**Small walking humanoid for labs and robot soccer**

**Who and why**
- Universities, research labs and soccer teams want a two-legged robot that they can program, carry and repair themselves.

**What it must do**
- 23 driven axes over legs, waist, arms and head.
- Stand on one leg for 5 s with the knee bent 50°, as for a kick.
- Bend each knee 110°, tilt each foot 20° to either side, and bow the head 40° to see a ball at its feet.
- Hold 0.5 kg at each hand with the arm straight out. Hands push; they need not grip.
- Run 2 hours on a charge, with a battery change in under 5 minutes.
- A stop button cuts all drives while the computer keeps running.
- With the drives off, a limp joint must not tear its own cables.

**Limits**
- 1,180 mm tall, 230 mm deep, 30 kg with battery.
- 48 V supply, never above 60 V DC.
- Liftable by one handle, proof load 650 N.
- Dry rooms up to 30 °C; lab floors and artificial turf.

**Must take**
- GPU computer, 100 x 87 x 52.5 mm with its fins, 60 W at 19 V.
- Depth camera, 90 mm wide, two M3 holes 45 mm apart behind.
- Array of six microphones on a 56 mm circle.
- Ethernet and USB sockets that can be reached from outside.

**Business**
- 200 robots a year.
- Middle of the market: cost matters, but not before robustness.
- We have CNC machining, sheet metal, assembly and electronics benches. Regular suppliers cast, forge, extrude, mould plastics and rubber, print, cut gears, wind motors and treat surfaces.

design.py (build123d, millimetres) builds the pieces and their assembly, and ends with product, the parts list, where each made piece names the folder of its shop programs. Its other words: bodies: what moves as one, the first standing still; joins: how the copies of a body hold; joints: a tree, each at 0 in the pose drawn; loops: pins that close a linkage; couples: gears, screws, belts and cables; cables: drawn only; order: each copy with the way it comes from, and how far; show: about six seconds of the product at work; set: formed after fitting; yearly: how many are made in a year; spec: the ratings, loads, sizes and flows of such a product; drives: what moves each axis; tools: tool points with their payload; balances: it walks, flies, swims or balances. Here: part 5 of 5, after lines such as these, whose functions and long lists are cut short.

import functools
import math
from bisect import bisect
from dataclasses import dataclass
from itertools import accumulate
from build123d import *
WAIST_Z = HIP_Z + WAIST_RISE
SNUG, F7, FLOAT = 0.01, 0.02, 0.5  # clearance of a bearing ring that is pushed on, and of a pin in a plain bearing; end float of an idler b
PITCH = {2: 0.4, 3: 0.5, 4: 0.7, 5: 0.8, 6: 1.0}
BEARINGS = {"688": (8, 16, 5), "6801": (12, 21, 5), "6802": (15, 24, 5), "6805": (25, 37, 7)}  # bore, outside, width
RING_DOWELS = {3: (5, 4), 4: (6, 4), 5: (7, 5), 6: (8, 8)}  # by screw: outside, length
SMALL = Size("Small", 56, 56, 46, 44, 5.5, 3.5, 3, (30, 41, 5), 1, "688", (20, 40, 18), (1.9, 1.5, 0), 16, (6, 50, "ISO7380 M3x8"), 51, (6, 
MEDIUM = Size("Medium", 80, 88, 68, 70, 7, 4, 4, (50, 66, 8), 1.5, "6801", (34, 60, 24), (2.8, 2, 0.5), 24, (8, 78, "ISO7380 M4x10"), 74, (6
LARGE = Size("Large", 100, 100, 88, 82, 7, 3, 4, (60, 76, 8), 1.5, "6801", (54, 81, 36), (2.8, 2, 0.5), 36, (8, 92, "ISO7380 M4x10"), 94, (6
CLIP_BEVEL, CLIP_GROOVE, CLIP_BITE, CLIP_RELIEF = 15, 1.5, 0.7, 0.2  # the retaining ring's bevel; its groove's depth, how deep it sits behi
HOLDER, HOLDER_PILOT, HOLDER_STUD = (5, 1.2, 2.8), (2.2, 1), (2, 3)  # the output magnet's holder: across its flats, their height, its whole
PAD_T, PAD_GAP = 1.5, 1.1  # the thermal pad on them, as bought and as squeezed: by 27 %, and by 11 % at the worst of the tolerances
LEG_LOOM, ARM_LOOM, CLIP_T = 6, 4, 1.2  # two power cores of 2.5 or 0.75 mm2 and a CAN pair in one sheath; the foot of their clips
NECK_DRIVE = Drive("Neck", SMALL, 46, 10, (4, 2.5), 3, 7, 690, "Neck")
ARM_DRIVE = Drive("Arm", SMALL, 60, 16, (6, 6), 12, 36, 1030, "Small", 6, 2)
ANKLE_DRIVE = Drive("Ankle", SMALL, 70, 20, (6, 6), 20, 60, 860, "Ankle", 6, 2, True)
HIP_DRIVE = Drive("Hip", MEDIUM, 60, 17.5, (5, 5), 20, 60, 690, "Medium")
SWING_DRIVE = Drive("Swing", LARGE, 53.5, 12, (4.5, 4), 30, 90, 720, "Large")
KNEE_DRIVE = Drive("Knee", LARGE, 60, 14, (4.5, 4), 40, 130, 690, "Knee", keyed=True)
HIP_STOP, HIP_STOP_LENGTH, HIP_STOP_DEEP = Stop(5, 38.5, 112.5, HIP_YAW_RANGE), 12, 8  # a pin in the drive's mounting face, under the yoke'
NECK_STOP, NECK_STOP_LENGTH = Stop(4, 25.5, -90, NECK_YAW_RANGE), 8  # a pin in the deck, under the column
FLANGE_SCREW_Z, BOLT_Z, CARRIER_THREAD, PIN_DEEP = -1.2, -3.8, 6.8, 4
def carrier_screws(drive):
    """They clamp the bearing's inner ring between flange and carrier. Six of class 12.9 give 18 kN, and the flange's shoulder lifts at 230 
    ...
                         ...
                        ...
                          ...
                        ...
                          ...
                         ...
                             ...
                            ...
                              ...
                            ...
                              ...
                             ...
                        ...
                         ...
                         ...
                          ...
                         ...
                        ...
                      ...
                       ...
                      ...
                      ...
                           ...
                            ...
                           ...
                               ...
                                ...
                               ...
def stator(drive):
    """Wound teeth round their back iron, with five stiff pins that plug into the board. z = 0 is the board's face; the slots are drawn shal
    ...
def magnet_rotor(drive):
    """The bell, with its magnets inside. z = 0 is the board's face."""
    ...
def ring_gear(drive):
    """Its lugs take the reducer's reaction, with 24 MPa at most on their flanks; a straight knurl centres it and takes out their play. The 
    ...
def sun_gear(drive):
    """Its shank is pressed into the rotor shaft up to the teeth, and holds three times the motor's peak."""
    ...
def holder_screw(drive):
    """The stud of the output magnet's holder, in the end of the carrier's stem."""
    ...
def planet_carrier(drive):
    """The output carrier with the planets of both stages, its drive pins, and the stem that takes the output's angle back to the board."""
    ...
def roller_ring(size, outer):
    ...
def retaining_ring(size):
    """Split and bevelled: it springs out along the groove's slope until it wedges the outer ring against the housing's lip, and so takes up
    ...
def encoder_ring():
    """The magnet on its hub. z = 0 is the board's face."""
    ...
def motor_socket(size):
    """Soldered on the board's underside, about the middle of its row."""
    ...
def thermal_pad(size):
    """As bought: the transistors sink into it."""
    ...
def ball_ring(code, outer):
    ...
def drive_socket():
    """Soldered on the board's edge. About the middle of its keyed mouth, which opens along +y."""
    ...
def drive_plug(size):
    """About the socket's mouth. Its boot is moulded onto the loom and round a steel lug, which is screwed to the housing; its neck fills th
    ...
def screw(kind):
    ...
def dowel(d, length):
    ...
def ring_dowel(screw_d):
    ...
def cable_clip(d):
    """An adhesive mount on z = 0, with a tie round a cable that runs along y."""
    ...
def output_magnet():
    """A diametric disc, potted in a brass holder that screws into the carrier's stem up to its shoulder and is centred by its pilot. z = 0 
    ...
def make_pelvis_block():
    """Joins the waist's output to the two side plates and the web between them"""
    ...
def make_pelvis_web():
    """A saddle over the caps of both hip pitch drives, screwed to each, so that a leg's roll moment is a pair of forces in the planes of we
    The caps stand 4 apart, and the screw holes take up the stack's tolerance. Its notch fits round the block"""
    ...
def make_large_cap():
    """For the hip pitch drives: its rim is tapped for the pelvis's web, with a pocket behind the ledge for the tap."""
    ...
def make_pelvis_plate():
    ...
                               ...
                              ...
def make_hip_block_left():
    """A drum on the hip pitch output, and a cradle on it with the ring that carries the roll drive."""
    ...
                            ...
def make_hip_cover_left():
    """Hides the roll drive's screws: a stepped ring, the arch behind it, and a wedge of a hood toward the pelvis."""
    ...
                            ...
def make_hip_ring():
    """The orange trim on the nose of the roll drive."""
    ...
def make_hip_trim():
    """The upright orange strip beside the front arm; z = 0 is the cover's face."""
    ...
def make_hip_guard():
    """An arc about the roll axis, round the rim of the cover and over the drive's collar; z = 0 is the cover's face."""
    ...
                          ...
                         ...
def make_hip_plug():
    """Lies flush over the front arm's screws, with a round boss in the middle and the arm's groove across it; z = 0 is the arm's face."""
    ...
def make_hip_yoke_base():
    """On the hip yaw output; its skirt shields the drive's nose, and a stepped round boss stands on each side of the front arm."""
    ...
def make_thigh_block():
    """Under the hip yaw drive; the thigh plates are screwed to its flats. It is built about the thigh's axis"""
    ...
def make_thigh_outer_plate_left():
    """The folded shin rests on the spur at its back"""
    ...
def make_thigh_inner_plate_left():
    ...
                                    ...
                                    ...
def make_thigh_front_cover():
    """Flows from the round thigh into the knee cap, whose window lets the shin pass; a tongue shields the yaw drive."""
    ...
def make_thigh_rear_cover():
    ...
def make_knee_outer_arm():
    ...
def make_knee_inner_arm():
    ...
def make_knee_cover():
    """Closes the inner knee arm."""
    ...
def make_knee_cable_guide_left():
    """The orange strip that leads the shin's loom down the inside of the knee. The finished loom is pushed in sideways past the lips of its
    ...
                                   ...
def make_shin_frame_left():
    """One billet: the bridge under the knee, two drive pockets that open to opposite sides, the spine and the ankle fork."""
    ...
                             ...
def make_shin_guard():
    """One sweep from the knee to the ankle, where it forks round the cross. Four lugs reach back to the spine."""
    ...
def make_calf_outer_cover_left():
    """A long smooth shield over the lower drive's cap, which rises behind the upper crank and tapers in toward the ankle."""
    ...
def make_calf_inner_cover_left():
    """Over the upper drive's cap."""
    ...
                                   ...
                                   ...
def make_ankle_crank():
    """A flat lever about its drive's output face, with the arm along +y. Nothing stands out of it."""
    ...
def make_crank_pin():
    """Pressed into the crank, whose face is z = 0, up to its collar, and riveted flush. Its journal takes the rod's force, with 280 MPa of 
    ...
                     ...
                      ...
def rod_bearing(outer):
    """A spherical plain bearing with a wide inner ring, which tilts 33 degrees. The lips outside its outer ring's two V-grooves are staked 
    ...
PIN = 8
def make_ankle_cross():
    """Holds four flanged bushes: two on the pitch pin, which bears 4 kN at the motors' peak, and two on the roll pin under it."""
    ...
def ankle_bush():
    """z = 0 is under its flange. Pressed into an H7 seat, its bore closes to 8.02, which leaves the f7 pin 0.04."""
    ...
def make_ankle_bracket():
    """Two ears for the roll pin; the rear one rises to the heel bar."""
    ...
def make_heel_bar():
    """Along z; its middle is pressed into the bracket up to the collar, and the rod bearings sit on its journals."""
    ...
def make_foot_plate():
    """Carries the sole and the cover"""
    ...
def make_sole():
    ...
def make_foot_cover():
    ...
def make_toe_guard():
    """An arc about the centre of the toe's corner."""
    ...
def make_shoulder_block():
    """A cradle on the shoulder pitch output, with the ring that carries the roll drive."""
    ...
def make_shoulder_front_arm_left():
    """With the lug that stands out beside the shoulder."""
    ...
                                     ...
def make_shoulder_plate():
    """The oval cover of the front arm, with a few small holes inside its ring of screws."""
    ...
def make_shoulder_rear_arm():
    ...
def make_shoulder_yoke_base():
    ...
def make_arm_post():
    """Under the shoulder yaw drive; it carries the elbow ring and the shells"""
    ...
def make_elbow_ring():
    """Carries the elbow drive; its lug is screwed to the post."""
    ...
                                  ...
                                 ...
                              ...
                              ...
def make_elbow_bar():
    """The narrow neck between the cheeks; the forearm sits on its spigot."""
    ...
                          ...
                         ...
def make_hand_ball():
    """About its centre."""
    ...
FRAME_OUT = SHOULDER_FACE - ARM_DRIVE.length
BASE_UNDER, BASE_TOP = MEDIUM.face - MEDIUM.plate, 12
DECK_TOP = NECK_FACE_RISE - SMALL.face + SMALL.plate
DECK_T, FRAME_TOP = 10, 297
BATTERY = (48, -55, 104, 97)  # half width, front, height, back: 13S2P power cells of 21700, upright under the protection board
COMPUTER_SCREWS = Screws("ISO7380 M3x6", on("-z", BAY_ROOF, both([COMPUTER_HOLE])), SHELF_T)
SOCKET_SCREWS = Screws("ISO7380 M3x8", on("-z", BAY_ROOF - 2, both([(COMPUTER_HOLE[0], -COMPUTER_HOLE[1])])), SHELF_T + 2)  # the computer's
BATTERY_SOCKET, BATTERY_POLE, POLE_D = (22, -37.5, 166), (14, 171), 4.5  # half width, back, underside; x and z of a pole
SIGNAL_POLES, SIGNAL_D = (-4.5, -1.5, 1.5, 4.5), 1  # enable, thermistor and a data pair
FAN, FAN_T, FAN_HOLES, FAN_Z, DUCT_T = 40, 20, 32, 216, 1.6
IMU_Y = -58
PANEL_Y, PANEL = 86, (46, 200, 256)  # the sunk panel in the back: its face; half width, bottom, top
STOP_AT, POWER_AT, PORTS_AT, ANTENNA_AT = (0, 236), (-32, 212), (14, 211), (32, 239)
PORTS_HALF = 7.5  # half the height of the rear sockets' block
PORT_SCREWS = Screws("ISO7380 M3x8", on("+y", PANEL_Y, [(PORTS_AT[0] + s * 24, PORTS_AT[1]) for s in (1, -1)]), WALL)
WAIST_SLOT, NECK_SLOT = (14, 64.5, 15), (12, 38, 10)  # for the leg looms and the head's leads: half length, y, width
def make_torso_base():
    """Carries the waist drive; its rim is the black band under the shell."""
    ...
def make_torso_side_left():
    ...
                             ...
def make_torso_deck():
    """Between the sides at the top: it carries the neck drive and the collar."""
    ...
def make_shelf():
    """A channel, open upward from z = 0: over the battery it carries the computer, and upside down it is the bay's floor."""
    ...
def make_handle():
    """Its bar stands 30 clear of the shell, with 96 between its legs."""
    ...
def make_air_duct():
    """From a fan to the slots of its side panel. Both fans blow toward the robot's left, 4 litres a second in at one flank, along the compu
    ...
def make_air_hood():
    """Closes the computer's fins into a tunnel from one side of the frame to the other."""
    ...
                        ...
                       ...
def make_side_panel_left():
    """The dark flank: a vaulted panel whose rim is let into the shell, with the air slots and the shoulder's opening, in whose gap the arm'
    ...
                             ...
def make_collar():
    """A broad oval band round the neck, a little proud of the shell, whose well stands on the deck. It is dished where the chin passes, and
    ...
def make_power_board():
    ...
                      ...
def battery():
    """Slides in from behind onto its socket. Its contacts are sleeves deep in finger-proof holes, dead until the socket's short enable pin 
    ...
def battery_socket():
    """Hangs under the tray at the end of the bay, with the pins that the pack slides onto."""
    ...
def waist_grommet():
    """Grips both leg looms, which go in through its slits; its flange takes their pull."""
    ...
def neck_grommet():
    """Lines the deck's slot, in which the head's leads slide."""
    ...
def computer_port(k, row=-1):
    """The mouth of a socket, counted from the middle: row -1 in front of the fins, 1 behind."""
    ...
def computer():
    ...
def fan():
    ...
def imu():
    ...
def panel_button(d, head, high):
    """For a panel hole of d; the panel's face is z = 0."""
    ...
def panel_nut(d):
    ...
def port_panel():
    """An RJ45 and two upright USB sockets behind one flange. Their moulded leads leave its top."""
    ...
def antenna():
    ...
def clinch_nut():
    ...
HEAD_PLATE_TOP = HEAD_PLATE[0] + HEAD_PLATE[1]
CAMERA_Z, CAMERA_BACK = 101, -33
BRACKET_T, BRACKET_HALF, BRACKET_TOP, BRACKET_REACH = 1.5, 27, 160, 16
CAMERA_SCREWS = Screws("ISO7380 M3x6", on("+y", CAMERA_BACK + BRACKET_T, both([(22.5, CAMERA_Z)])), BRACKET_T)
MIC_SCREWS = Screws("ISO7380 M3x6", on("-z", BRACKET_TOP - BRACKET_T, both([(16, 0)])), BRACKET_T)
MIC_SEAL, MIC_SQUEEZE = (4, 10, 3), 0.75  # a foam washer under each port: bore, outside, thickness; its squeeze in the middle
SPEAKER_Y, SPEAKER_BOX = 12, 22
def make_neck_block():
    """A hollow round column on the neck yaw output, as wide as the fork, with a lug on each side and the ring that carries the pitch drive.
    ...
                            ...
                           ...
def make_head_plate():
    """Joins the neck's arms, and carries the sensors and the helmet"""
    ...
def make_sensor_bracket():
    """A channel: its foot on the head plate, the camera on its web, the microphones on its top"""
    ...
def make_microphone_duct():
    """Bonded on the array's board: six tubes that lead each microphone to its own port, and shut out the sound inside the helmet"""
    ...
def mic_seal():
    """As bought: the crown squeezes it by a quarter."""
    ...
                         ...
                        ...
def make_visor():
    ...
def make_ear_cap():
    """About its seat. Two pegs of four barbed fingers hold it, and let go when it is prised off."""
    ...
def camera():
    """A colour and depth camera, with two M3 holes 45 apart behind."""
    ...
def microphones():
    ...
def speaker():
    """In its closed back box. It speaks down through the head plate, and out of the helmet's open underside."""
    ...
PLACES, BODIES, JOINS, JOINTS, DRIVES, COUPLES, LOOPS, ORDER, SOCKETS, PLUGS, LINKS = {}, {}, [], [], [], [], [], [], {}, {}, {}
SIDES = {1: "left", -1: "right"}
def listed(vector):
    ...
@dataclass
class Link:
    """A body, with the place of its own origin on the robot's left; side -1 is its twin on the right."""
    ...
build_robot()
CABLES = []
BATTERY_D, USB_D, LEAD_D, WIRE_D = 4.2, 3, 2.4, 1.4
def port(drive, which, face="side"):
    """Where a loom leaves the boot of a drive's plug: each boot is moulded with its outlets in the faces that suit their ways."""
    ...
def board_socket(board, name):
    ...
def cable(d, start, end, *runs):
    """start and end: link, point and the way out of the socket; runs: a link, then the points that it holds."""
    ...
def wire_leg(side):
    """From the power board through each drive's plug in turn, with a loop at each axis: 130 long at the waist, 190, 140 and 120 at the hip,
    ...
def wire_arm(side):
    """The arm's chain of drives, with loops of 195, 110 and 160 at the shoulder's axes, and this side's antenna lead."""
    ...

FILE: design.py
def wire_torso():
    torso, neck, head = Link("torso", Pos(0, 0, WAIST_Z)), LINKS["neck"], LINKS["head"]
    plugged = lambda *place: (torso, computer_port(*place), "+z")
    through_deck = lambda x: [(x, NECK_SLOT[1], DECK_TOP - DECK_T - 2), (x, NECK_SLOT[1], DECK_TOP + 1)]
    cable(ARM_LOOM, board_socket("Power board", "waist"), port("waist", -1, "back"), (torso, (18, -64, 72), (19, -55, 66), (20, -37, 64), (18, -9, 66), (12, 19, 69), (7, 37, 69), (5, 43, 65)))
    cable(ARM_LOOM, board_socket("Power board", "neck"), port("neck yaw", 1), (torso, (27, -72, 181), (28, -74, 210), (29, -62, 235), (31, -43, 248), (36, -12, 253), (38, 15, 255), (28, 27, 256)))
    cable(ARM_LOOM, port("neck yaw", -1), port("neck pitch", 1), (torso, (-32, 33, 254), (-41, 42, 254), (-38, 54, 258), (-26, 56, 263), (-12, 45, 270), *through_deck(-8)), (neck, (-13, 37, -24)))
    cable(USB_D, plugged(-1, 1), (head, (0, CAMERA_BACK, CAMERA_Z), "+y"),
          (torso, (-7, 45, 236), (-2, 46, 262), *through_deck(0)), (neck, (0, 38, -10)), (head, (0, 40, 50), (0, 62, 86), (0, 58, 116), (0, 32, 114), (0, 5, 102)))
    cable(USB_D, plugged(1, 1), (head, (6, 28, BRACKET_TOP + 6), "-z"),
          (torso, (7, 45, 236), (7, 46, 262), *through_deck(7)), (neck, (7, 38, -10)), (head, (7, 40, 50), (14, 68, 83), (24, 59, 110), (15, 36, 117), (6, 27, 131)))
    cable(WIRE_D, (head, (-8, 27, BRACKET_TOP + 6), "-z"), (head, (-5, SPEAKER_Y, HEAD_PLATE_TOP + SPEAKER_BOX), "+z"), (head, (-7, 20, 125)))
    for pole, x in (("plus", BATTERY_POLE[0]), ("minus", -BATTERY_POLE[0])):
        cable(BATTERY_D, (torso, (x, BATTERY[1], BATTERY_POLE[1]), "-y"), board_socket("Power board", pole), (torso, (x, -70, 168), (x, -79, 154), (x, -71, 137)))
    cable(LEAD_D, (torso, (SIGNAL_POLES[0], BATTERY[1], BATTERY_POLE[1]), "-y"), board_socket("Bus board", "battery"), (torso, (-5, -66, 172), (-12, -78, 180), (-36, -82, 193), (-48, -75, 198)))
    cable(WIRE_D, board_socket("Power board", "link"), board_socket("Bus board", "link"))
    cable(USB_D, board_socket("Power board", "computer"), plugged(-3), (torso, (-24, -79, 186), (-26, -85, 219), (-31, -71, 237), (-36, -52, 233)))
    cable(LEAD_D, board_socket("Bus board", "right usb"), plugged(-2), (torso, (-14, -59, 238), (-19, -51, 239), (-23, -44, 231)))
    cable(LEAD_D, board_socket("Bus board", "left usb"), plugged(-1), (torso, (6, -57, 241), (-4, -47, 237)))
    for k in (1, 2, 3):
        x, (to, y, _) = PORTS_AT[0] + 7 * (k - 1), computer_port(k)
        cable(USB_D, (torso, (x, PANEL_Y - 18, PORTS_AT[1] + PORTS_HALF), "+z"), plugged(k), (torso, (x, 65, 233), (x, 50, 241), (to, -10, 243), (to, -33, 243), (to, y + 1, 233), (to, y, 222)))
    cable(LEAD_D, (torso, (STOP_AT[0], PANEL_Y - 22, STOP_AT[1]), "-y"), board_socket("Power board", "stop"),
          (torso, (0, 47, 237), (-4, 33, 239), (-21, 16, 242), (-30, -25, 243), (-37, -47, 240), (-42, -67, 229), (-45, -81, 213), (-47, -85, 185), (-49, -80, 154), (-51, -73, 143)))
    cable(LEAD_D, (torso, (POWER_AT[0], PANEL_Y - 22, POWER_AT[1]), "-y"), board_socket("Power board", "power"),
          (torso, (-33, 55, 217), (-38, 41, 238), (-39, 27, 250), (-39, 8, 252), (-42, -25, 245), (-46, -52, 238), (-51, -68, 225), (-57, -75, 205), (-59, -79, 174), (-55, -79, 146), (-53, -73, 133)))
    cable(WIRE_D, (torso, (FRAME_OUT + 15, -FAN / 2, FAN_Z - 10), "-y"), board_socket("Power board", "left fan"), (torso, (75, -42, 197), (70, -66, 165), (56, -74, 144)))
    cable(WIRE_D, (torso, (-FRAME_OUT - 15, -FAN / 2, FAN_Z - 10), "-y"), board_socket("Power board", "right fan"), (torso, (-75, -42, 196), (-70, -66, 150), (-56, -74, 124)))
    cable(LEAD_D, (torso, (0, IMU_Y, BASE_TOP + 12), "+z"), board_socket("Bus board", "imu"), (torso, (12, -66, 42), (52, -74, 56), (66, -68, 104), (63, -77, 174), (54, -77, 194)))


wire_torso()
for side in SIDES:
    wire_leg(side)
    wire_arm(side)


def copies(piece, shape):
    return [place * shape for place in PLACES[piece]]


def made(material, finish, *pieces):
    return {p: {"folder": p.lower().replace(" ", "_"), "material": material, "finish": finish} for p in pieces}


def thread(screws, depth):
    """The tapped holes of a bought part, for these screws."""
    return [{"male": False, "d": screws.d, "pitch": PITCH[screws.d], "from": listed((p * Pos(0, 0, -screws.grip)).position), "to": listed((p * Pos(0, 0, -screws.grip - depth)).position)} for p in screws.seats]


def panel_thread(d, male):
    return [{"male": male, "d": d, "pitch": 1, "from": [0, 0, 0], "to": [0, 0, -10 if male else -3]}]


def drive_parts():
    """The bought parts of the drives, with their catalogue masses in grams."""
    parts = {}
    for d, ring, carrier, sun, winding, magnets in ((NECK_DRIVE, 27, 30, 4, 45, 22), (ARM_DRIVE, 48, 46, 5, 58, 27), (ANKLE_DRIVE, 62, 58, 6, 84, 37),
                                                    (HIP_DRIVE, 105, 116, 9, 90, 55), (SWING_DRIVE, 84, 146, 13, 165, 80), (KNEE_DRIVE, 105, 168, 14, 230, 105)):
        gears = {"bought": f"two-stage planetary reducer set {d.ratio}:1, {d.size.ring[1]} x {d.gears}, {d.peak} N m peak, knurled ring gear with {d.size.lugs[0]} lugs", "material": "steel", "finish": "steel"}
        motor = {"bought": f"frameless outer-rotor brushless motor {d.size.stator[1]} x {d.stack:.3g}, 48 V, {'potted, ' * (d.size is SMALL)}with thermistor and plug-in pins", "material": "steel"}
        parts |= {f"{d.name} ring gear": {**gears, "grams": ring}, f"{d.name} sun gear": {**gears, "grams": sun},
                  f"{d.name} planet carrier": {**gears, "grams": carrier, "threads": thread(carrier_screws(d), CARRIER_THREAD) + thread(holder_screw(d), HOLDER_STUD[1] + 1)},
                  f"{d.name} stator": {**motor, "finish": "copper", "grams": winding}, f"{d.name} magnet rotor": {**motor, "finish": "steel", "grams": magnets}}
    for size, grams, clip in ((SMALL, 21, 2.6), (MEDIUM, 76, 6.6), (LARGE, 90, 7.6)):
        unit = {"bought": "sealed crossed roller bearing {} x {} x {}".format(*size.roller), "material": "steel", "finish": "blackened steel", "grams": grams / 2}
        parts |= {f"{size.name} output bearing {ring} ring": unit for ring in ("inner", "outer")}
        parts[f"{size.name} retaining ring"] = {"bought": f"bevelled internal retaining ring for a bore of {size.roller[1]}, {size.clip} thick, {CLIP_BEVEL} degrees", "material": "spring steel", "finish": "blackened steel", "grams": clip, "flexible": True}
    for size, amps, grams in ((SMALL, 25, 0.6), (LARGE, 40, 1.2)):
        parts[f"{size.name} motor socket"] = {"bought": f"board socket for three motor pins of {size.leads[2]} mm, {amps} A, and two signal pins", "material": "PA6", "finish": "black plastic", "grams": grams}
        parts[f"{size.name} thermal pad"] = {"bought": "soft adhesive thermal pad {} x {} x {}, 6 W/m K".format(*size.bridge, PAD_T), "material": "silicone", "finish": "grey rubber", "grams": grams / 2}
    return parts


if __name__ == "__main__":
    assembly = Compound(children=[
        *copies("Torso base", make_torso_base()),  # Torso base
        *copies("Pelvis block", make_pelvis_block()),  # Pelvis block
        *copies("Pelvis web", make_pelvis_web()),  # Pelvis web
        *copies("Hip housing", make_hip_housing()),  # Hip housing
        *copies("Medium flange", make_medium_flange()),  # Medium flange
        *copies("Medium web", make_medium_web()),  # Medium web
        *copies("Hip rotor shaft", make_hip_rotor_shaft()),  # Hip rotor shaft
        *copies("Medium stub cap", make_medium_stub_cap()),  # Medium stub cap
        *copies("Medium driver board", make_medium_driver_board()),  # Medium driver board
        *copies("Neck housing", make_neck_housing()),  # Neck housing
        *copies("Neck flange", make_neck_flange()),  # Neck flange
        *copies("Neck rotor shaft", make_neck_rotor_shaft()),  # Neck rotor shaft
        *copies("Small flange", make_small_flange()),  # Small flange
        *copies("Small web", make_small_web()),  # Small web
        *copies("Arm rotor shaft", make_arm_rotor_shaft()),  # Arm rotor shaft
        *copies("Small cap", make_small_cap()),  # Small cap
        *copies("Small driver board", make_small_driver_board()),  # Small driver board
        *copies("Small stub cap", make_small_stub_cap()),  # Small stub cap
        *copies("Sensor bracket", make_sensor_bracket()),  # Sensor bracket
        *copies("Helmet front", make_helmet_front()),  # Helmet front
        *copies("Visor", make_visor()),  # Visor
        *copies("Helmet rear", make_helmet_rear()),  # Helmet rear
        *copies("Ear cap", make_ear_cap()),  # Ear cap
        *copies("Neck block", make_neck_block()),  # Neck block
        *copies("Neck output arm", make_neck_output_arm()),  # Neck output arm
        *copies("Neck idler arm", make_neck_idler_arm()),  # Neck idler arm
        *copies("Head plate", make_head_plate()),  # Head plate
        *copies("Microphone duct", make_microphone_duct()),  # Microphone duct
        *copies("Arm housing", make_arm_housing()),  # Arm housing
        *copies("Elbow ring", make_elbow_ring()),  # Elbow ring
        *copies("Forearm front", make_forearm_front()),  # Forearm front
        *copies("Forearm rear", make_forearm_rear()),  # Forearm rear
        *copies("Hand ball", make_hand_ball()),  # Hand ball
        *copies("Elbow bar", make_elbow_bar()),  # Elbow bar
        *copies("Elbow outer cheek", make_elbow_outer_cheek()),  # Elbow outer cheek
        *copies("Arm post", make_arm_post()),  # Arm post
        *copies("Upper arm front shell", make_upper_arm_front_shell()),  # Upper arm front shell
        *copies("Upper arm rear shell", make_upper_arm_rear_shell()),  # Upper arm rear shell
        *copies("Elbow inner cheek", make_elbow_inner_cheek()),  # Elbow inner cheek
        *copies("Shoulder yoke base", make_shoulder_yoke_base()),  # Shoulder yoke base
        *copies("Shoulder rear arm", make_shoulder_rear_arm()),  # Shoulder rear arm
        *copies("Shoulder block", make_shoulder_block()),  # Shoulder block
        *copies("Shoulder front arm left", make_shoulder_front_arm_left()),  # Shoulder front arm left
        *copies("Shoulder front arm right", make_shoulder_front_arm_right()),  # Shoulder front arm right
        *copies("Shoulder plate", make_shoulder_plate()),  # Shoulder plate
        *copies("Torso side left", make_torso_side_left()),  # Torso side left
        *copies("Shin frame left", make_shin_frame_left()),  # Shin frame left
        *copies("Ankle housing", make_ankle_housing()),  # Ankle housing
        *copies("Ankle flange", make_ankle_flange()),  # Ankle flange
        *copies("Ankle rotor shaft", make_ankle_rotor_shaft()),  # Ankle rotor shaft
        *copies("Long rod", make_long_rod()),  # Long rod
        *copies("Ankle crank", make_ankle_crank()),  # Ankle crank
        *copies("Crank pin", make_crank_pin()),  # Crank pin
        *copies("Short rod", make_short_rod()),  # Short rod
        *copies("Ankle cross", make_ankle_cross()),  # Ankle cross
        *copies("Ankle bracket", make_ankle_bracket()),  # Ankle bracket
        *copies("Heel bar", make_heel_bar()),  # Heel bar
        *copies("Calf outer cover left", make_calf_outer_cover_left()),  # Calf outer cover left
        *copies("Calf inner cover left", make_calf_inner_cover_left()),  # Calf inner cover left
        *copies("Foot plate", make_foot_plate()),  # Foot plate
        *copies("Foot cover", make_foot_cover()),  # Foot cover
        *copies("Sole", make_sole()),  # Sole
        *copies("Toe guard", make_toe_guard()),  # Toe guard
        *copies("Shin guard", make_shin_guard()),  # Shin guard
        *copies("Knee housing", make_knee_housing()),  # Knee housing
        *copies("Knee flange", make_knee_flange()),  # Knee flange
        *copies("Large flange", make_large_flange()),  # Large flange
        *copies("Large web", make_large_web()),  # Large web
        *copies("Knee rotor shaft", make_knee_rotor_shaft()),  # Knee rotor shaft
        *copies("Large stub cap", make_large_stub_cap()),  # Large stub cap
        *copies("Large driver board", make_large_driver_board()),  # Large driver board
        *copies("Thigh outer plate left", make_thigh_outer_plate_left()),  # Thigh outer plate left
        *copies("Swing housing", make_swing_housing()),  # Swing housing
        *copies("Swing rotor shaft", make_swing_rotor_shaft()),  # Swing rotor shaft
        *copies("Large cap", make_large_cap()),  # Large cap
        *copies("Thigh block", make_thigh_block()),  # Thigh block
        *copies("Thigh inner plate left", make_thigh_inner_plate_left()),  # Thigh inner plate left
        *copies("Knee outer arm", make_knee_outer_arm()),  # Knee outer arm
        *copies("Knee inner arm", make_knee_inner_arm()),  # Knee inner arm
        *copies("Knee cover", make_knee_cover()),  # Knee cover
        *copies("Knee cable guide left", make_knee_cable_guide_left()),  # Knee cable guide left
        *copies("Thigh front cover", make_thigh_front_cover()),  # Thigh front cover
        *copies("Thigh rear cover", make_thigh_rear_cover()),  # Thigh rear cover
        *copies("Hip yoke base", make_hip_yoke_base()),  # Hip yoke base
        *copies("Hip rear arm", make_hip_rear_arm()),  # Hip rear arm
        *copies("Pelvis plate", make_pelvis_plate()),  # Pelvis plate
        *copies("Hip block left", make_hip_block_left()),  # Hip block left
        *copies("Hip ring", make_hip_ring()),  # Hip ring
        *copies("Hip trim", make_hip_trim()),  # Hip trim
        *copies("Hip guard", make_hip_guard()),  # Hip guard
        *copies("Hip front arm", make_hip_front_arm()),  # Hip front arm
        *copies("Hip plug", make_hip_plug()),  # Hip plug
        *copies("Torso side right", make_torso_side_right()),  # Torso side right
        *copies("Shin frame right", make_shin_frame_right()),  # Shin frame right
        *copies("Calf outer cover right", make_calf_outer_cover_right()),  # Calf outer cover right
        *copies("Calf inner cover right", make_calf_inner_cover_right()),  # Calf inner cover right
        *copies("Thigh outer plate right", make_thigh_outer_plate_right()),  # Thigh outer plate right
        *copies("Thigh inner plate right", make_thigh_inner_plate_right()),  # Thigh inner plate right
        *copies("Knee cable guide right", make_knee_cable_guide_right()),  # Knee cable guide right
        *copies("Hip block right", make_hip_block_right()),  # Hip block right

        *copies("Hip cover left", make_hip_cover_left()),  # Hip cover left
        *copies("Hip cover right", make_hip_cover_right()),  # Hip cover right
        *copies("Shelf", make_shelf()),  # Shelf
        *copies("Air hood", make_air_hood()),  # Air hood
        *copies("Air duct", make_air_duct()),  # Air duct
        *copies("Torso deck", make_torso_deck()),  # Torso deck
        *copies("Power board", make_power_board()),  # Power board
        *copies("Bus board", make_bus_board()),  # Bus board
        *copies("Collar", make_collar()),  # Collar
        *copies("Pelvis front cover", make_pelvis_front_cover()),  # Pelvis front cover
        *copies("Pelvis rear cover", make_pelvis_rear_cover()),  # Pelvis rear cover
        *copies("Back shell", make_back_shell()),  # Back shell
        *copies("Chest shell", make_chest_shell()),  # Chest shell
        *copies("Handle", make_handle()),  # Handle
        *copies("Side panel left", make_side_panel_left()),  # Side panel left
        *copies("Side panel right", make_side_panel_right()),  # Side panel right
        *copies("Medium output bearing outer ring", roller_ring(MEDIUM, True)),  # Medium output bearing outer ring
        *copies("Medium output bearing inner ring", roller_ring(MEDIUM, False)),  # Medium output bearing inner ring
        *copies("Medium retaining ring", retaining_ring(MEDIUM)),  # Medium retaining ring
        *copies("Hip ring gear", ring_gear(HIP_DRIVE)),  # Hip ring gear
        *copies("Hip planet carrier", planet_carrier(HIP_DRIVE)),  # Hip planet carrier
        *copies("Hip sun gear", sun_gear(HIP_DRIVE)),  # Hip sun gear
        *copies("Hip magnet rotor", magnet_rotor(HIP_DRIVE)),  # Hip magnet rotor
        *copies("Hip stator", stator(HIP_DRIVE)),  # Hip stator
        *copies("Drive socket", drive_socket()),  # Drive socket
        *copies("Drive plug", drive_plug(SMALL)),  # Drive plug
        *copies("End plug", drive_plug(SMALL)),  # End plug
        *copies("Medium drive plug", drive_plug(MEDIUM)),  # Medium drive plug
        *copies("Medium end plug", drive_plug(MEDIUM)),  # Medium end plug
        *copies("Large drive plug", drive_plug(LARGE)),  # Large drive plug
        *copies("Small motor socket", motor_socket(SMALL)),  # Small motor socket
        *copies("Small thermal pad", thermal_pad(SMALL)),  # Small thermal pad
        *copies("Large motor socket", motor_socket(LARGE)),  # Large motor socket
        *copies("Large thermal pad", thermal_pad(LARGE)),  # Large thermal pad
        *copies("Rotor encoder magnet", encoder_ring()),  # Rotor encoder magnet
        *copies("Output encoder magnet", output_magnet()),  # Output encoder magnet
        *copies("Small output bearing outer ring", roller_ring(SMALL, True)),  # Small output bearing outer ring
        *copies("Small output bearing inner ring", roller_ring(SMALL, False)),  # Small output bearing inner ring
        *copies("Small retaining ring", retaining_ring(SMALL)),  # Small retaining ring
        *copies("Neck ring gear", ring_gear(NECK_DRIVE)),  # Neck ring gear
        *copies("Neck planet carrier", planet_carrier(NECK_DRIVE)),  # Neck planet carrier
        *copies("Neck sun gear", sun_gear(NECK_DRIVE)),  # Neck sun gear
        *copies("Neck magnet rotor", magnet_rotor(NECK_DRIVE)),  # Neck magnet rotor
        *copies("Neck stator", stator(NECK_DRIVE)),  # Neck stator
        *copies("Arm magnet rotor", magnet_rotor(ARM_DRIVE)),  # Arm magnet rotor
        *copies("Arm stator", stator(ARM_DRIVE)),  # Arm stator
        *copies("Depth camera", camera()),  # Depth camera
        *copies("Speaker", speaker()),  # Speaker
        *copies("Microphone seal", mic_seal()),  # Microphone seal
        *copies("Microphone array", microphones()),  # Microphone array
        *copies("Waist grommet", waist_grommet()),  # Waist grommet
        *copies("IMU", imu()),  # IMU
        *copies("Arm ring gear", ring_gear(ARM_DRIVE)),  # Arm ring gear
        *copies("Arm planet carrier", planet_carrier(ARM_DRIVE)),  # Arm planet carrier
        *copies("Arm sun gear", sun_gear(ARM_DRIVE)),  # Arm sun gear
        *copies("Ring dowel M3", ring_dowel(3)),  # Ring dowel M3
        *copies("Ring dowel M4", ring_dowel(4)),  # Ring dowel M4
        *copies("Arm cable clip", cable_clip(ARM_LOOM)),  # Arm cable clip
        *copies("Fan", fan()),  # Fan
        *copies("Ankle ring gear", ring_gear(ANKLE_DRIVE)),  # Ankle ring gear
        *copies("Ankle planet carrier", planet_carrier(ANKLE_DRIVE)),  # Ankle planet carrier
        *copies("Ankle sun gear", sun_gear(ANKLE_DRIVE)),  # Ankle sun gear
        *copies("Ankle magnet rotor", magnet_rotor(ANKLE_DRIVE)),  # Ankle magnet rotor
        *copies("Ankle stator", stator(ANKLE_DRIVE)),  # Ankle stator
        *copies("Rod bearing outer ring", rod_bearing(True)),  # Rod bearing outer ring
        *copies("Rod bearing ball", rod_bearing(False)),  # Rod bearing ball
        *copies("Ankle bush", ankle_bush()),  # Ankle bush
        *copies("Ring dowel M6", ring_dowel(6)),  # Ring dowel M6
        *copies("Large output bearing outer ring", roller_ring(LARGE, True)),  # Large output bearing outer ring
        *copies("Large output bearing inner ring", roller_ring(LARGE, False)),  # Large output bearing inner ring
        *copies("Large retaining ring", retaining_ring(LARGE)),  # Large retaining ring
        *copies("Knee ring gear", ring_gear(KNEE_DRIVE)),  # Knee ring gear
        *copies("Knee planet carrier", planet_carrier(KNEE_DRIVE)),  # Knee planet carrier
        *copies("Knee sun gear", sun_gear(KNEE_DRIVE)),  # Knee sun gear
        *copies("Knee magnet rotor", magnet_rotor(KNEE_DRIVE)),  # Knee magnet rotor
        *copies("Knee stator", stator(KNEE_DRIVE)),  # Knee stator
        *copies("Swing ring gear", ring_gear(SWING_DRIVE)),  # Swing ring gear
        *copies("Swing planet carrier", planet_carrier(SWING_DRIVE)),  # Swing planet carrier
        *copies("Swing sun gear", sun_gear(SWING_DRIVE)),  # Swing sun gear
        *copies("Swing magnet rotor", magnet_rotor(SWING_DRIVE)),  # Swing magnet rotor
        *copies("Swing stator", stator(SWING_DRIVE)),  # Swing stator
        *copies("Ring dowel M5", ring_dowel(5)),  # Ring dowel M5
        *copies("Leg cable clip", cable_clip(LEG_LOOM)),  # Leg cable clip
        *copies("Computer", computer()),  # Computer
        *copies("Battery socket", battery_socket()),  # Battery socket
        *copies("Neck grommet", neck_grommet()),  # Neck grommet
        *copies("Stop button", panel_button(16, 26, 20)),  # Stop button
        *copies("Stop button nut", panel_nut(16)),  # Stop button nut
        *copies("Power button", panel_button(12, 14, 4)),  # Power button
        *copies("Power button nut", panel_nut(12)),  # Power button nut
        *copies("Port panel", port_panel()),  # Port panel
        *copies("Antenna", antenna()),  # Antenna
        *copies("Battery", battery()),  # Battery
        *copies("Bearing 6801 inner ring", ball_ring("6801", False)),  # Bearing 6801 inner ring
        *copies("Bearing 6801 outer ring", ball_ring("6801", True)),  # Bearing 6801 outer ring
        *copies("Dowel 3x6", dowel(3, 6)),  # Dowel 3x6
        *copies("Dowel 3x16", dowel(3, 16)),  # Dowel 3x16
        *copies("Dowel 3x20", dowel(3, 20)),  # Dowel 3x20
        *copies("Bearing 688 inner ring", ball_ring("688", False)),  # Bearing 688 inner ring
        *copies("Bearing 688 outer ring", ball_ring("688", True)),  # Bearing 688 outer ring
        *copies("Bearing 6802 inner ring", ball_ring("6802", False)),  # Bearing 6802 inner ring
        *copies("Bearing 6802 outer ring", ball_ring("6802", True)),  # Bearing 6802 outer ring
        *copies("Dowel 8x40", dowel(PIN - F7, 40)),  # Dowel 8x40
        *copies("Dowel 8x55", dowel(PIN - F7, 55)),  # Dowel 8x55
        *copies("Hip stop pin", dowel(HIP_STOP.d, HIP_STOP_LENGTH)),  # Hip stop pin
        *copies("Neck stop pin", dowel(NECK_STOP.d, NECK_STOP_LENGTH)),  # Neck stop pin
        *copies("Bearing 6805 inner ring", ball_ring("6805", False)),  # Bearing 6805 inner ring
        *copies("Bearing 6805 outer ring", ball_ring("6805", True)),  # Bearing 6805 outer ring
        *copies("Clinch nut M3", clinch_nut()),  # Clinch nut M3
        *copies("Screw ISO4762 M2x5", screw("ISO4762 M2x5")),  # Screw ISO4762 M2x5
        *copies("Screw ISO4762 M3x5", screw("ISO4762 M3x5")),  # Screw ISO4762 M3x5
        *copies("Screw ISO4762 M3x12", screw("ISO4762 M3x12")),  # Screw ISO4762 M3x12
        *copies("Screw ISO4762 M4x12", screw("ISO4762 M4x12")),  # Screw ISO4762 M4x12
        *copies("Screw ISO4762 M4x16", screw("ISO4762 M4x16")),  # Screw ISO4762 M4x16
        *copies("Screw ISO4762 M4x40", screw("ISO4762 M4x40")),  # Screw ISO4762 M4x40
        *copies("Screw ISO4762 M5x16", screw("ISO4762 M5x16")),  # Screw ISO4762 M5x16
        *copies("Screw ISO4762 M6x16", screw("ISO4762 M6x16")),  # Screw ISO4762 M6x16
        *copies("Screw ISO4762 M6x25", screw("ISO4762 M6x25")),  # Screw ISO4762 M6x25
        *copies("Screw ISO4762 M3x25", screw("ISO4762 M3x25")),  # Screw ISO4762 M3x25
        *copies("Screw ISO7380 M6x25", screw("ISO7380 M6x25")),  # Screw ISO7380 M6x25
        *copies("Screw ISO7380 M3x10", screw("ISO7380 M3x10")),  # Screw ISO7380 M3x10
        *copies("Screw ISO7380 M3x12", screw("ISO7380 M3x12")),  # Screw ISO7380 M3x12
        *copies("Screw ISO7380 M3x16", screw("ISO7380 M3x16")),  # Screw ISO7380 M3x16
        *copies("Screw ISO7380 M3x20", screw("ISO7380 M3x20")),  # Screw ISO7380 M3x20
        *copies("Screw ISO7380 M3x25", screw("ISO7380 M3x25")),  # Screw ISO7380 M3x25
        *copies("Screw ISO7380 M3x30", screw("ISO7380 M3x30")),  # Screw ISO7380 M3x30
        *copies("Screw ISO7380 M3x6", screw("ISO7380 M3x6")),  # Screw ISO7380 M3x6
        *copies("Screw ISO7380 M3x8", screw("ISO7380 M3x8")),  # Screw ISO7380 M3x8
        *copies("Screw ISO7380 M4x10", screw("ISO7380 M4x10")),  # Screw ISO7380 M4x10
        *copies("Screw ISO7380 M4x16", screw("ISO7380 M4x16")),  # Screw ISO7380 M4x16
        *copies("Screw ISO7380 M4x8", screw("ISO7380 M4x8")),  # Screw ISO7380 M4x8
        *copies("Screw ISO7380 M5x12", screw("ISO7380 M5x12")),  # Screw ISO7380 M5x12
        *copies("Screw ISO7380 M5x16", screw("ISO7380 M5x16")),  # Screw ISO7380 M5x16
        *copies("Screw ISO7380 M5x8", screw("ISO7380 M5x8")),  # Screw ISO7380 M5x8
        *copies("Screw TAPPING 2.9x13", screw("TAPPING 2.9x13")),  # Screw TAPPING 2.9x13
    ])

SHELL, SILVER, ORANGE = "#38383a plastic", "#d4d4d8 paint", "#e08a1e paint"
BLACK, AMBER = "#242426 anodised", "#e08a1e anodised"
product = {
    "name": "Booster humanoid robot",
    "yearly": 200,
    "pieces": {
        **made("aluminium 6061-T6", BLACK, *[f"{d} housing" for d in ("Neck", "Arm", "Ankle", "Hip", "Swing", "Knee")], "Small cap", "Large cap", *[f"{s} stub cap" for s in ("Small", "Medium", "Large")],
               "Torso base", "Torso side left", "Torso side right", "Torso deck", "Handle", "Neck block", "Neck output arm", "Neck idler arm", "Head plate", "Shoulder plate"),
        **made("aluminium 6061-T6", "aluminium", "Small web", "Medium web", "Large web"),
        **made("aluminium 7075-T6", BLACK, *[f"{s} flange" for s in ("Neck", "Small", "Ankle", "Medium", "Large", "Knee")], "Pelvis block", "Pelvis web", "Hip block left", "Hip block right", "Hip front arm", "Hip rear arm", "Hip yoke base",
               "Thigh block", *[f"Thigh {p} plate {s}" for p in ("outer", "inner") for s in SIDES.values()], "Knee outer arm", "Knee inner arm", "Shin frame left", "Shin frame right", "Ankle crank", "Ankle bracket", "Foot plate",
               "Shoulder block", "Shoulder front arm left", "Shoulder front arm right", "Shoulder rear arm", "Shoulder yoke base", "Arm post", "Elbow ring", "Elbow outer cheek", "Elbow inner cheek", "Elbow bar"),
        **made("aluminium 7075-T6", "#d0d0d4 anodised", "Pelvis plate"),
        **made("aluminium 7075-T6", AMBER, "Long rod", "Short rod"),
        **made("aluminium 6061-T6", AMBER, "Hip ring"),
        **made("alloy steel 42CrMo4", "blackened steel", *[f"{d} rotor shaft" for d in ("Neck", "Arm", "Ankle", "Hip", "Swing", "Knee")]),
        **made("alloy steel 42CrMo4", "blackened steel", "Ankle cross", "Heel bar"),
        "Crank pin": {"folder": "crank_pin", "material": "alloy steel 42CrMo4", "finish": "blackened steel", "set": True},
        **made("aluminium 5052-H32", "aluminium", "Shelf", "Sensor bracket"),
        **made("PC-ABS", SILVER, "Chest shell", "Back shell"),
        **made("PC-ABS", SHELL, "Helmet front", "Helmet rear", "Side panel left", "Side panel right", "Foot cover", "Upper arm front shell", "Upper arm rear shell", "Thigh front cover", "Thigh rear cover", "Shin guard"),
        **made("PA6-GF30", SHELL, "Forearm front", "Forearm rear"),
        **made("PA12", SILVER, "Pelvis front cover", "Pelvis rear cover"),
        **made("PA12", SHELL, "Ear cap", "Collar", "Hip cover left", "Hip cover right", "Hip plug", "Knee cover", *[f"Calf {p} cover {s}" for p in ("outer", "inner") for s in SIDES.values()]),
        **made("PA12", "white plastic", "Air duct", "Air hood", "Microphone duct"),
        **made("PA12", ORANGE, "Knee cable guide left", "Knee cable guide right", "Toe guard", "Hip trim", "Hip guard"),
        **made("PC", "#08080a plastic", "Visor"),
        **made("rubber", "black rubber", "Hand ball", "Sole"),
        **made("FR4", "green", "Small driver board", "Medium driver board", "Large driver board", "Power board", "Bus board"),
        **drive_parts(),
        **{f"Bearing {code} {ring} ring": {"bought": f"BEARING {code}"} for code in BEARINGS for ring in ("inner", "outer")},
        **{piece: {"bought": piece[6:], "finish": "blackened steel"} for piece in PLACES if piece.startswith("Screw ")},
        **{f"Dowel 3x{length}": {"bought": f"ISO2338 3x{length}"} for length in (6, 16, 20)},
        **{f"Dowel 8x{length}": {"bought": f"hardened and ground dowel pin 8 f7 x {length}", "material": "steel", "finish": "steel", "grams": 0.4 * length} for length in (40, 55)},
        **{piece: {"bought": f"hardened dowel pin ISO 8734, {stop.d} x {length}", "material": "steel", "finish": "steel", "grams": grams}
           for piece, stop, length, grams in (("Hip stop pin", HIP_STOP, HIP_STOP_LENGTH, 1.8), ("Neck stop pin", NECK_STOP, NECK_STOP_LENGTH, 0.8))},
        **{f"Ring dowel M{d}": {"bought": f"hardened ring dowel {outside} x {length} for an M{d} screw", "material": "steel", "finish": "steel", "grams": 0.5} for d, (outside, length) in RING_DOWELS.items()},
        "Ankle bush": {"bought": "flanged plain bush 8 x 10 x 7.5, steel lined with PTFE", "material": "steel", "finish": "steel", "grams": 2.2},
        **{f"Rod bearing {p}": {"bought": "spherical plain bearing 8 x 19.5, wide inner ring, PTFE lined, V-grooved for staking", "material": "steel", "finish": "blackened steel", **more}
           for p, more in (("outer ring", {"grams": 3.8, "set": True}), ("ball", {"grams": 14}))},
        "Clinch nut M3": {"bought": "CLINCH M3"},
        "Rotor encoder magnet": {"bought": "encoder ring magnet 14 x 22 x 1.5, 14 poles, on a hub of 8", "material": "steel", "finish": "nickel", "grams": 4},
        "Output encoder magnet": {"bought": "screw-in encoder magnet, a diametric disc 4 x 2 in a brass holder with an M2 stud", "material": "brass", "finish": "nickel", "grams": 0.6,
                                  "threads": [{"male": True, "d": HOLDER_STUD[0], "pitch": PITCH[HOLDER_STUD[0]], "from": [0, 0, HOLDER[2] + HOLDER_PILOT[1]], "to": [0, 0, HOLDER[2] + HOLDER_PILOT[1] + HOLDER_STUD[1]]}]},
        "Drive socket": {"bought": "keyed board socket XT30 (2+2), 30 A and 40 A peak, with a signal pair", "material": "PA6", "finish": "black plastic", "grams": 2},
        **{piece: {"bought": f"moulded loom plug XT30 (2+2) with a steel screw lug for a drum of {size.d}, {inside}", "material": "PA6", "finish": "black plastic", "grams": 4.5}
           for inside, kinds in (("the bus spliced through its boot", {"Drive plug": SMALL, "Medium drive plug": MEDIUM, "Large drive plug": LARGE}), ("120 ohm across its signal pair", {"End plug": SMALL, "Medium end plug": MEDIUM}))
           for piece, size in kinds.items()},
        "Battery": {"bought": "lithium-ion battery pack 48 V 10.5 Ah, 13S2P 21700 power cells of 45 A and 10 milliohm, 90 A lasting and 100 A peak, with protection board, enable input, thermistor, data port and charging socket", "material": "ABS", "finish": SHELL, "grams": 2700},
        "Battery socket": {"bought": "blind-mate battery connector, two power pins of 60 V 100 A and four signal pins", "material": "PA6", "finish": "black plastic", "grams": 16},
        "Waist grommet": {"bought": "slit cable grommet, oval 43 x 15, gripping two cables of 6 mm at a slant", "material": "rubber", "finish": "black rubber", "grams": 7},
        "Neck grommet": {"bought": "cable grommet, oval 34 x 10", "material": "rubber", "finish": "black rubber", "grams": 1.5},
        **{f"{limb} cable clip": {"bought": f"adhesive cable clip for {d} mm", "material": "PA6", "finish": "black plastic", "grams": 0.4} for limb, d in (("Leg", LEG_LOOM), ("Arm", ARM_LOOM))},
        "Computer": {"bought": "GPU computer 32 GB on its carrier, with Wi-Fi and heat sink, 19 V 60 W", "material": "aluminium", "finish": "aluminium", "grams": 720, "threads": thread(COMPUTER_SCREWS, 6.5) + thread(SOCKET_SCREWS, 6.5)},
        "Fan": {"bought": "fan 40 x 20, 12 V 3 W, 7 litres a second, 150 Pa", "material": "PBT-GF30", "finish": "black plastic", "grams": 28},
        "IMU": {"bought": "nine-axis IMU module 5 V", "material": "aluminium", "finish": "#b02020 paint", "grams": 18},
        "Stop button": {"bought": "emergency stop switch 16 mm, two normally closed contacts, 60 V 1 A", "material": "PA6", "finish": "#c0281e plastic", "grams": 18, "threads": panel_thread(16, True)},
        "Stop button nut": {"bought": "panel nut M16 x 1", "material": "brass", "finish": "nickel", "grams": 3, "threads": panel_thread(16, False)},
        "Power button": {"bought": "latching push switch 12 mm, 60 V 2 A", "material": "stainless steel", "finish": "steel", "grams": 9, "threads": panel_thread(12, True)},
        "Power button nut": {"bought": "panel nut M12 x 1", "material": "brass", "finish": "nickel", "grams": 2, "threads": panel_thread(12, False)},
        "Port panel": {"bought": "panel socket, RJ45 and two USB, with three leads", "material": "ABS", "finish": "black plastic", "grams": 20, "threads": thread(PORT_SCREWS, 7)},
        "Antenna": {"bought": "adhesive Wi-Fi antenna", "material": "FR4", "finish": "black plastic", "grams": 1},
        "Depth camera": {"bought": "colour and depth camera, USB 5 V 3 W", "material": "aluminium", "finish": "#3c3e44 plastic", "grams": 72, "threads": thread(CAMERA_SCREWS, 6)},
        "Microphone array": {"bought": "ring of six microphones with speaker amplifier, USB 5 V", "material": "FR4", "finish": "green plastic", "grams": 18, "threads": thread(MIC_SCREWS, 6)},
        "Speaker": {"bought": "speaker 30 mm in a closed back box, 4 ohm 3 W", "material": "ABS", "finish": "black plastic", "grams": 22},
        "Microphone seal": {"bought": "adhesive washer of soft closed-cell foam, {} x {} x {}".format(*MIC_SEAL), "material": "foam", "finish": "black rubber", "grams": 0.05},
    },
    "bodies": BODIES,
    "joins": JOINS,  # "glue" is retaining compound in the drives; each screw in metal gets a medium threadlocker, which is not listed
    "joints": JOINTS,
    "loops": LOOPS,
    "couples": COUPLES,
    "drives": DRIVES,  # both motors of a shin work on both ankle axes; each is listed on one axis with its own torque at the crank
    "tools": [{"on": f"Hand ball-{k + 1}", "at": listed(place.position), "payload_kg": 0.5} for k, place in enumerate(PLACES["Hand ball"])],
    "balances": True,
    # Battery, 48 V, 10.5 Ah, which sags 6.5 V at 100 A -> its socket -> 80 A fuse on the power board, 40 A a cell. The power button works the pack's enable input, so nothing drains it when the robot is off.
    # Behind the fuse, two transistor stages in series, each with soft start and held on by one contact of the stop button: either alone cuts the drives, and the computer sees both.
    # 48 V behind them -> six fused buses, each with its CAN pair, ended by 120 ohm at the bus board and in its last plug. Lasting currents and fuses: legs 12 and 30 A, arms and waist 3 and 10 A, neck 1 and 5 A.
    # Each of the 23 motors hangs on the three half bridges of the board in its own cap (small 21 A, medium 17 A, large 36 A peak), which also carries both its encoders and reads its winding's thermistor. There are no brakes.
    # Through their own 5 A fuse: 19 V, 3 A -> computer. 12 V, 0.5 A -> both fans. 5 V, 0.6 A -> bus board (six CAN ports, two USB leads to the computer, the pack's data and thermistor) and the IMU on it.
    # USB of the computer, 5 V -> depth camera, microphone array and its speaker, rear ports; both antennas hang on its radio. The plugs on the leads inside the torso and the head are not drawn
    "cables": CABLES,
    "order": ORDER,
    "show": [
        {"move": {"left hip pitch": -35, "left knee": 55, "left ankle pitch": -20, "right hip pitch": 12, "right ankle pitch": -12, "right shoulder pitch": -35, "right elbow": 45, "left shoulder pitch": 25, "left elbow": 20, "waist": 10}, "seconds": 0.9},
        {"move": {"left hip pitch": 12, "left knee": 0, "left ankle pitch": -12, "right hip pitch": -35, "right knee": 55, "right ankle pitch": -20, "right shoulder pitch": 25, "right elbow": 20, "left shoulder pitch": -35, "left elbow": 45, "waist": -10}, "seconds": 0.9},
        {"move": {"left hip pitch": 0, "left ankle pitch": 0, "left hip roll": 6, "left ankle roll": -6, "right hip pitch": 22, "right hip roll": 10, "right hip yaw": 15, "right knee": 85, "right ankle pitch": 12, "right ankle roll": 10,
                  "left shoulder roll": 40, "right shoulder roll": 40, "neck pitch": 30, "waist": 15}, "seconds": 1},
        {"move": {"right hip pitch": -65, "right knee": 5, "right hip yaw": 0, "right ankle roll": 0, "left hip yaw": 10, "waist": -20, "neck pitch": 0}, "seconds": 0.6},
        {"move": {"right hip pitch": 0, "right hip roll": 0, "right knee": 0, "right ankle pitch": 0, "left hip roll": 0, "left hip yaw": 0, "left ankle roll": 0, "waist": 0, "neck yaw": 35,
                  "left shoulder pitch": -140, "left shoulder roll": 15, "left shoulder yaw": 40, "left elbow": 80, "right shoulder pitch": 0, "right shoulder roll": 0, "right shoulder yaw": -30, "right elbow": 70}, "seconds": 1.2},
        {"move": {"left shoulder yaw": -40, "neck yaw": -35}, "seconds": 0.6},
        {"move": {"left shoulder pitch": 0, "left shoulder roll": 0, "left shoulder yaw": 0, "left elbow": 0, "right shoulder yaw": 0, "right elbow": 0, "neck yaw": 0}, "seconds": 1},
    ],
    "spec": {"size": [None, 230, 1180], "grams": 30000, "volts": 48, "run_hours": 2, "loads": [{"on": "Handle-1", "newtons": 650, "way": [0, 0, 1]}]},
}
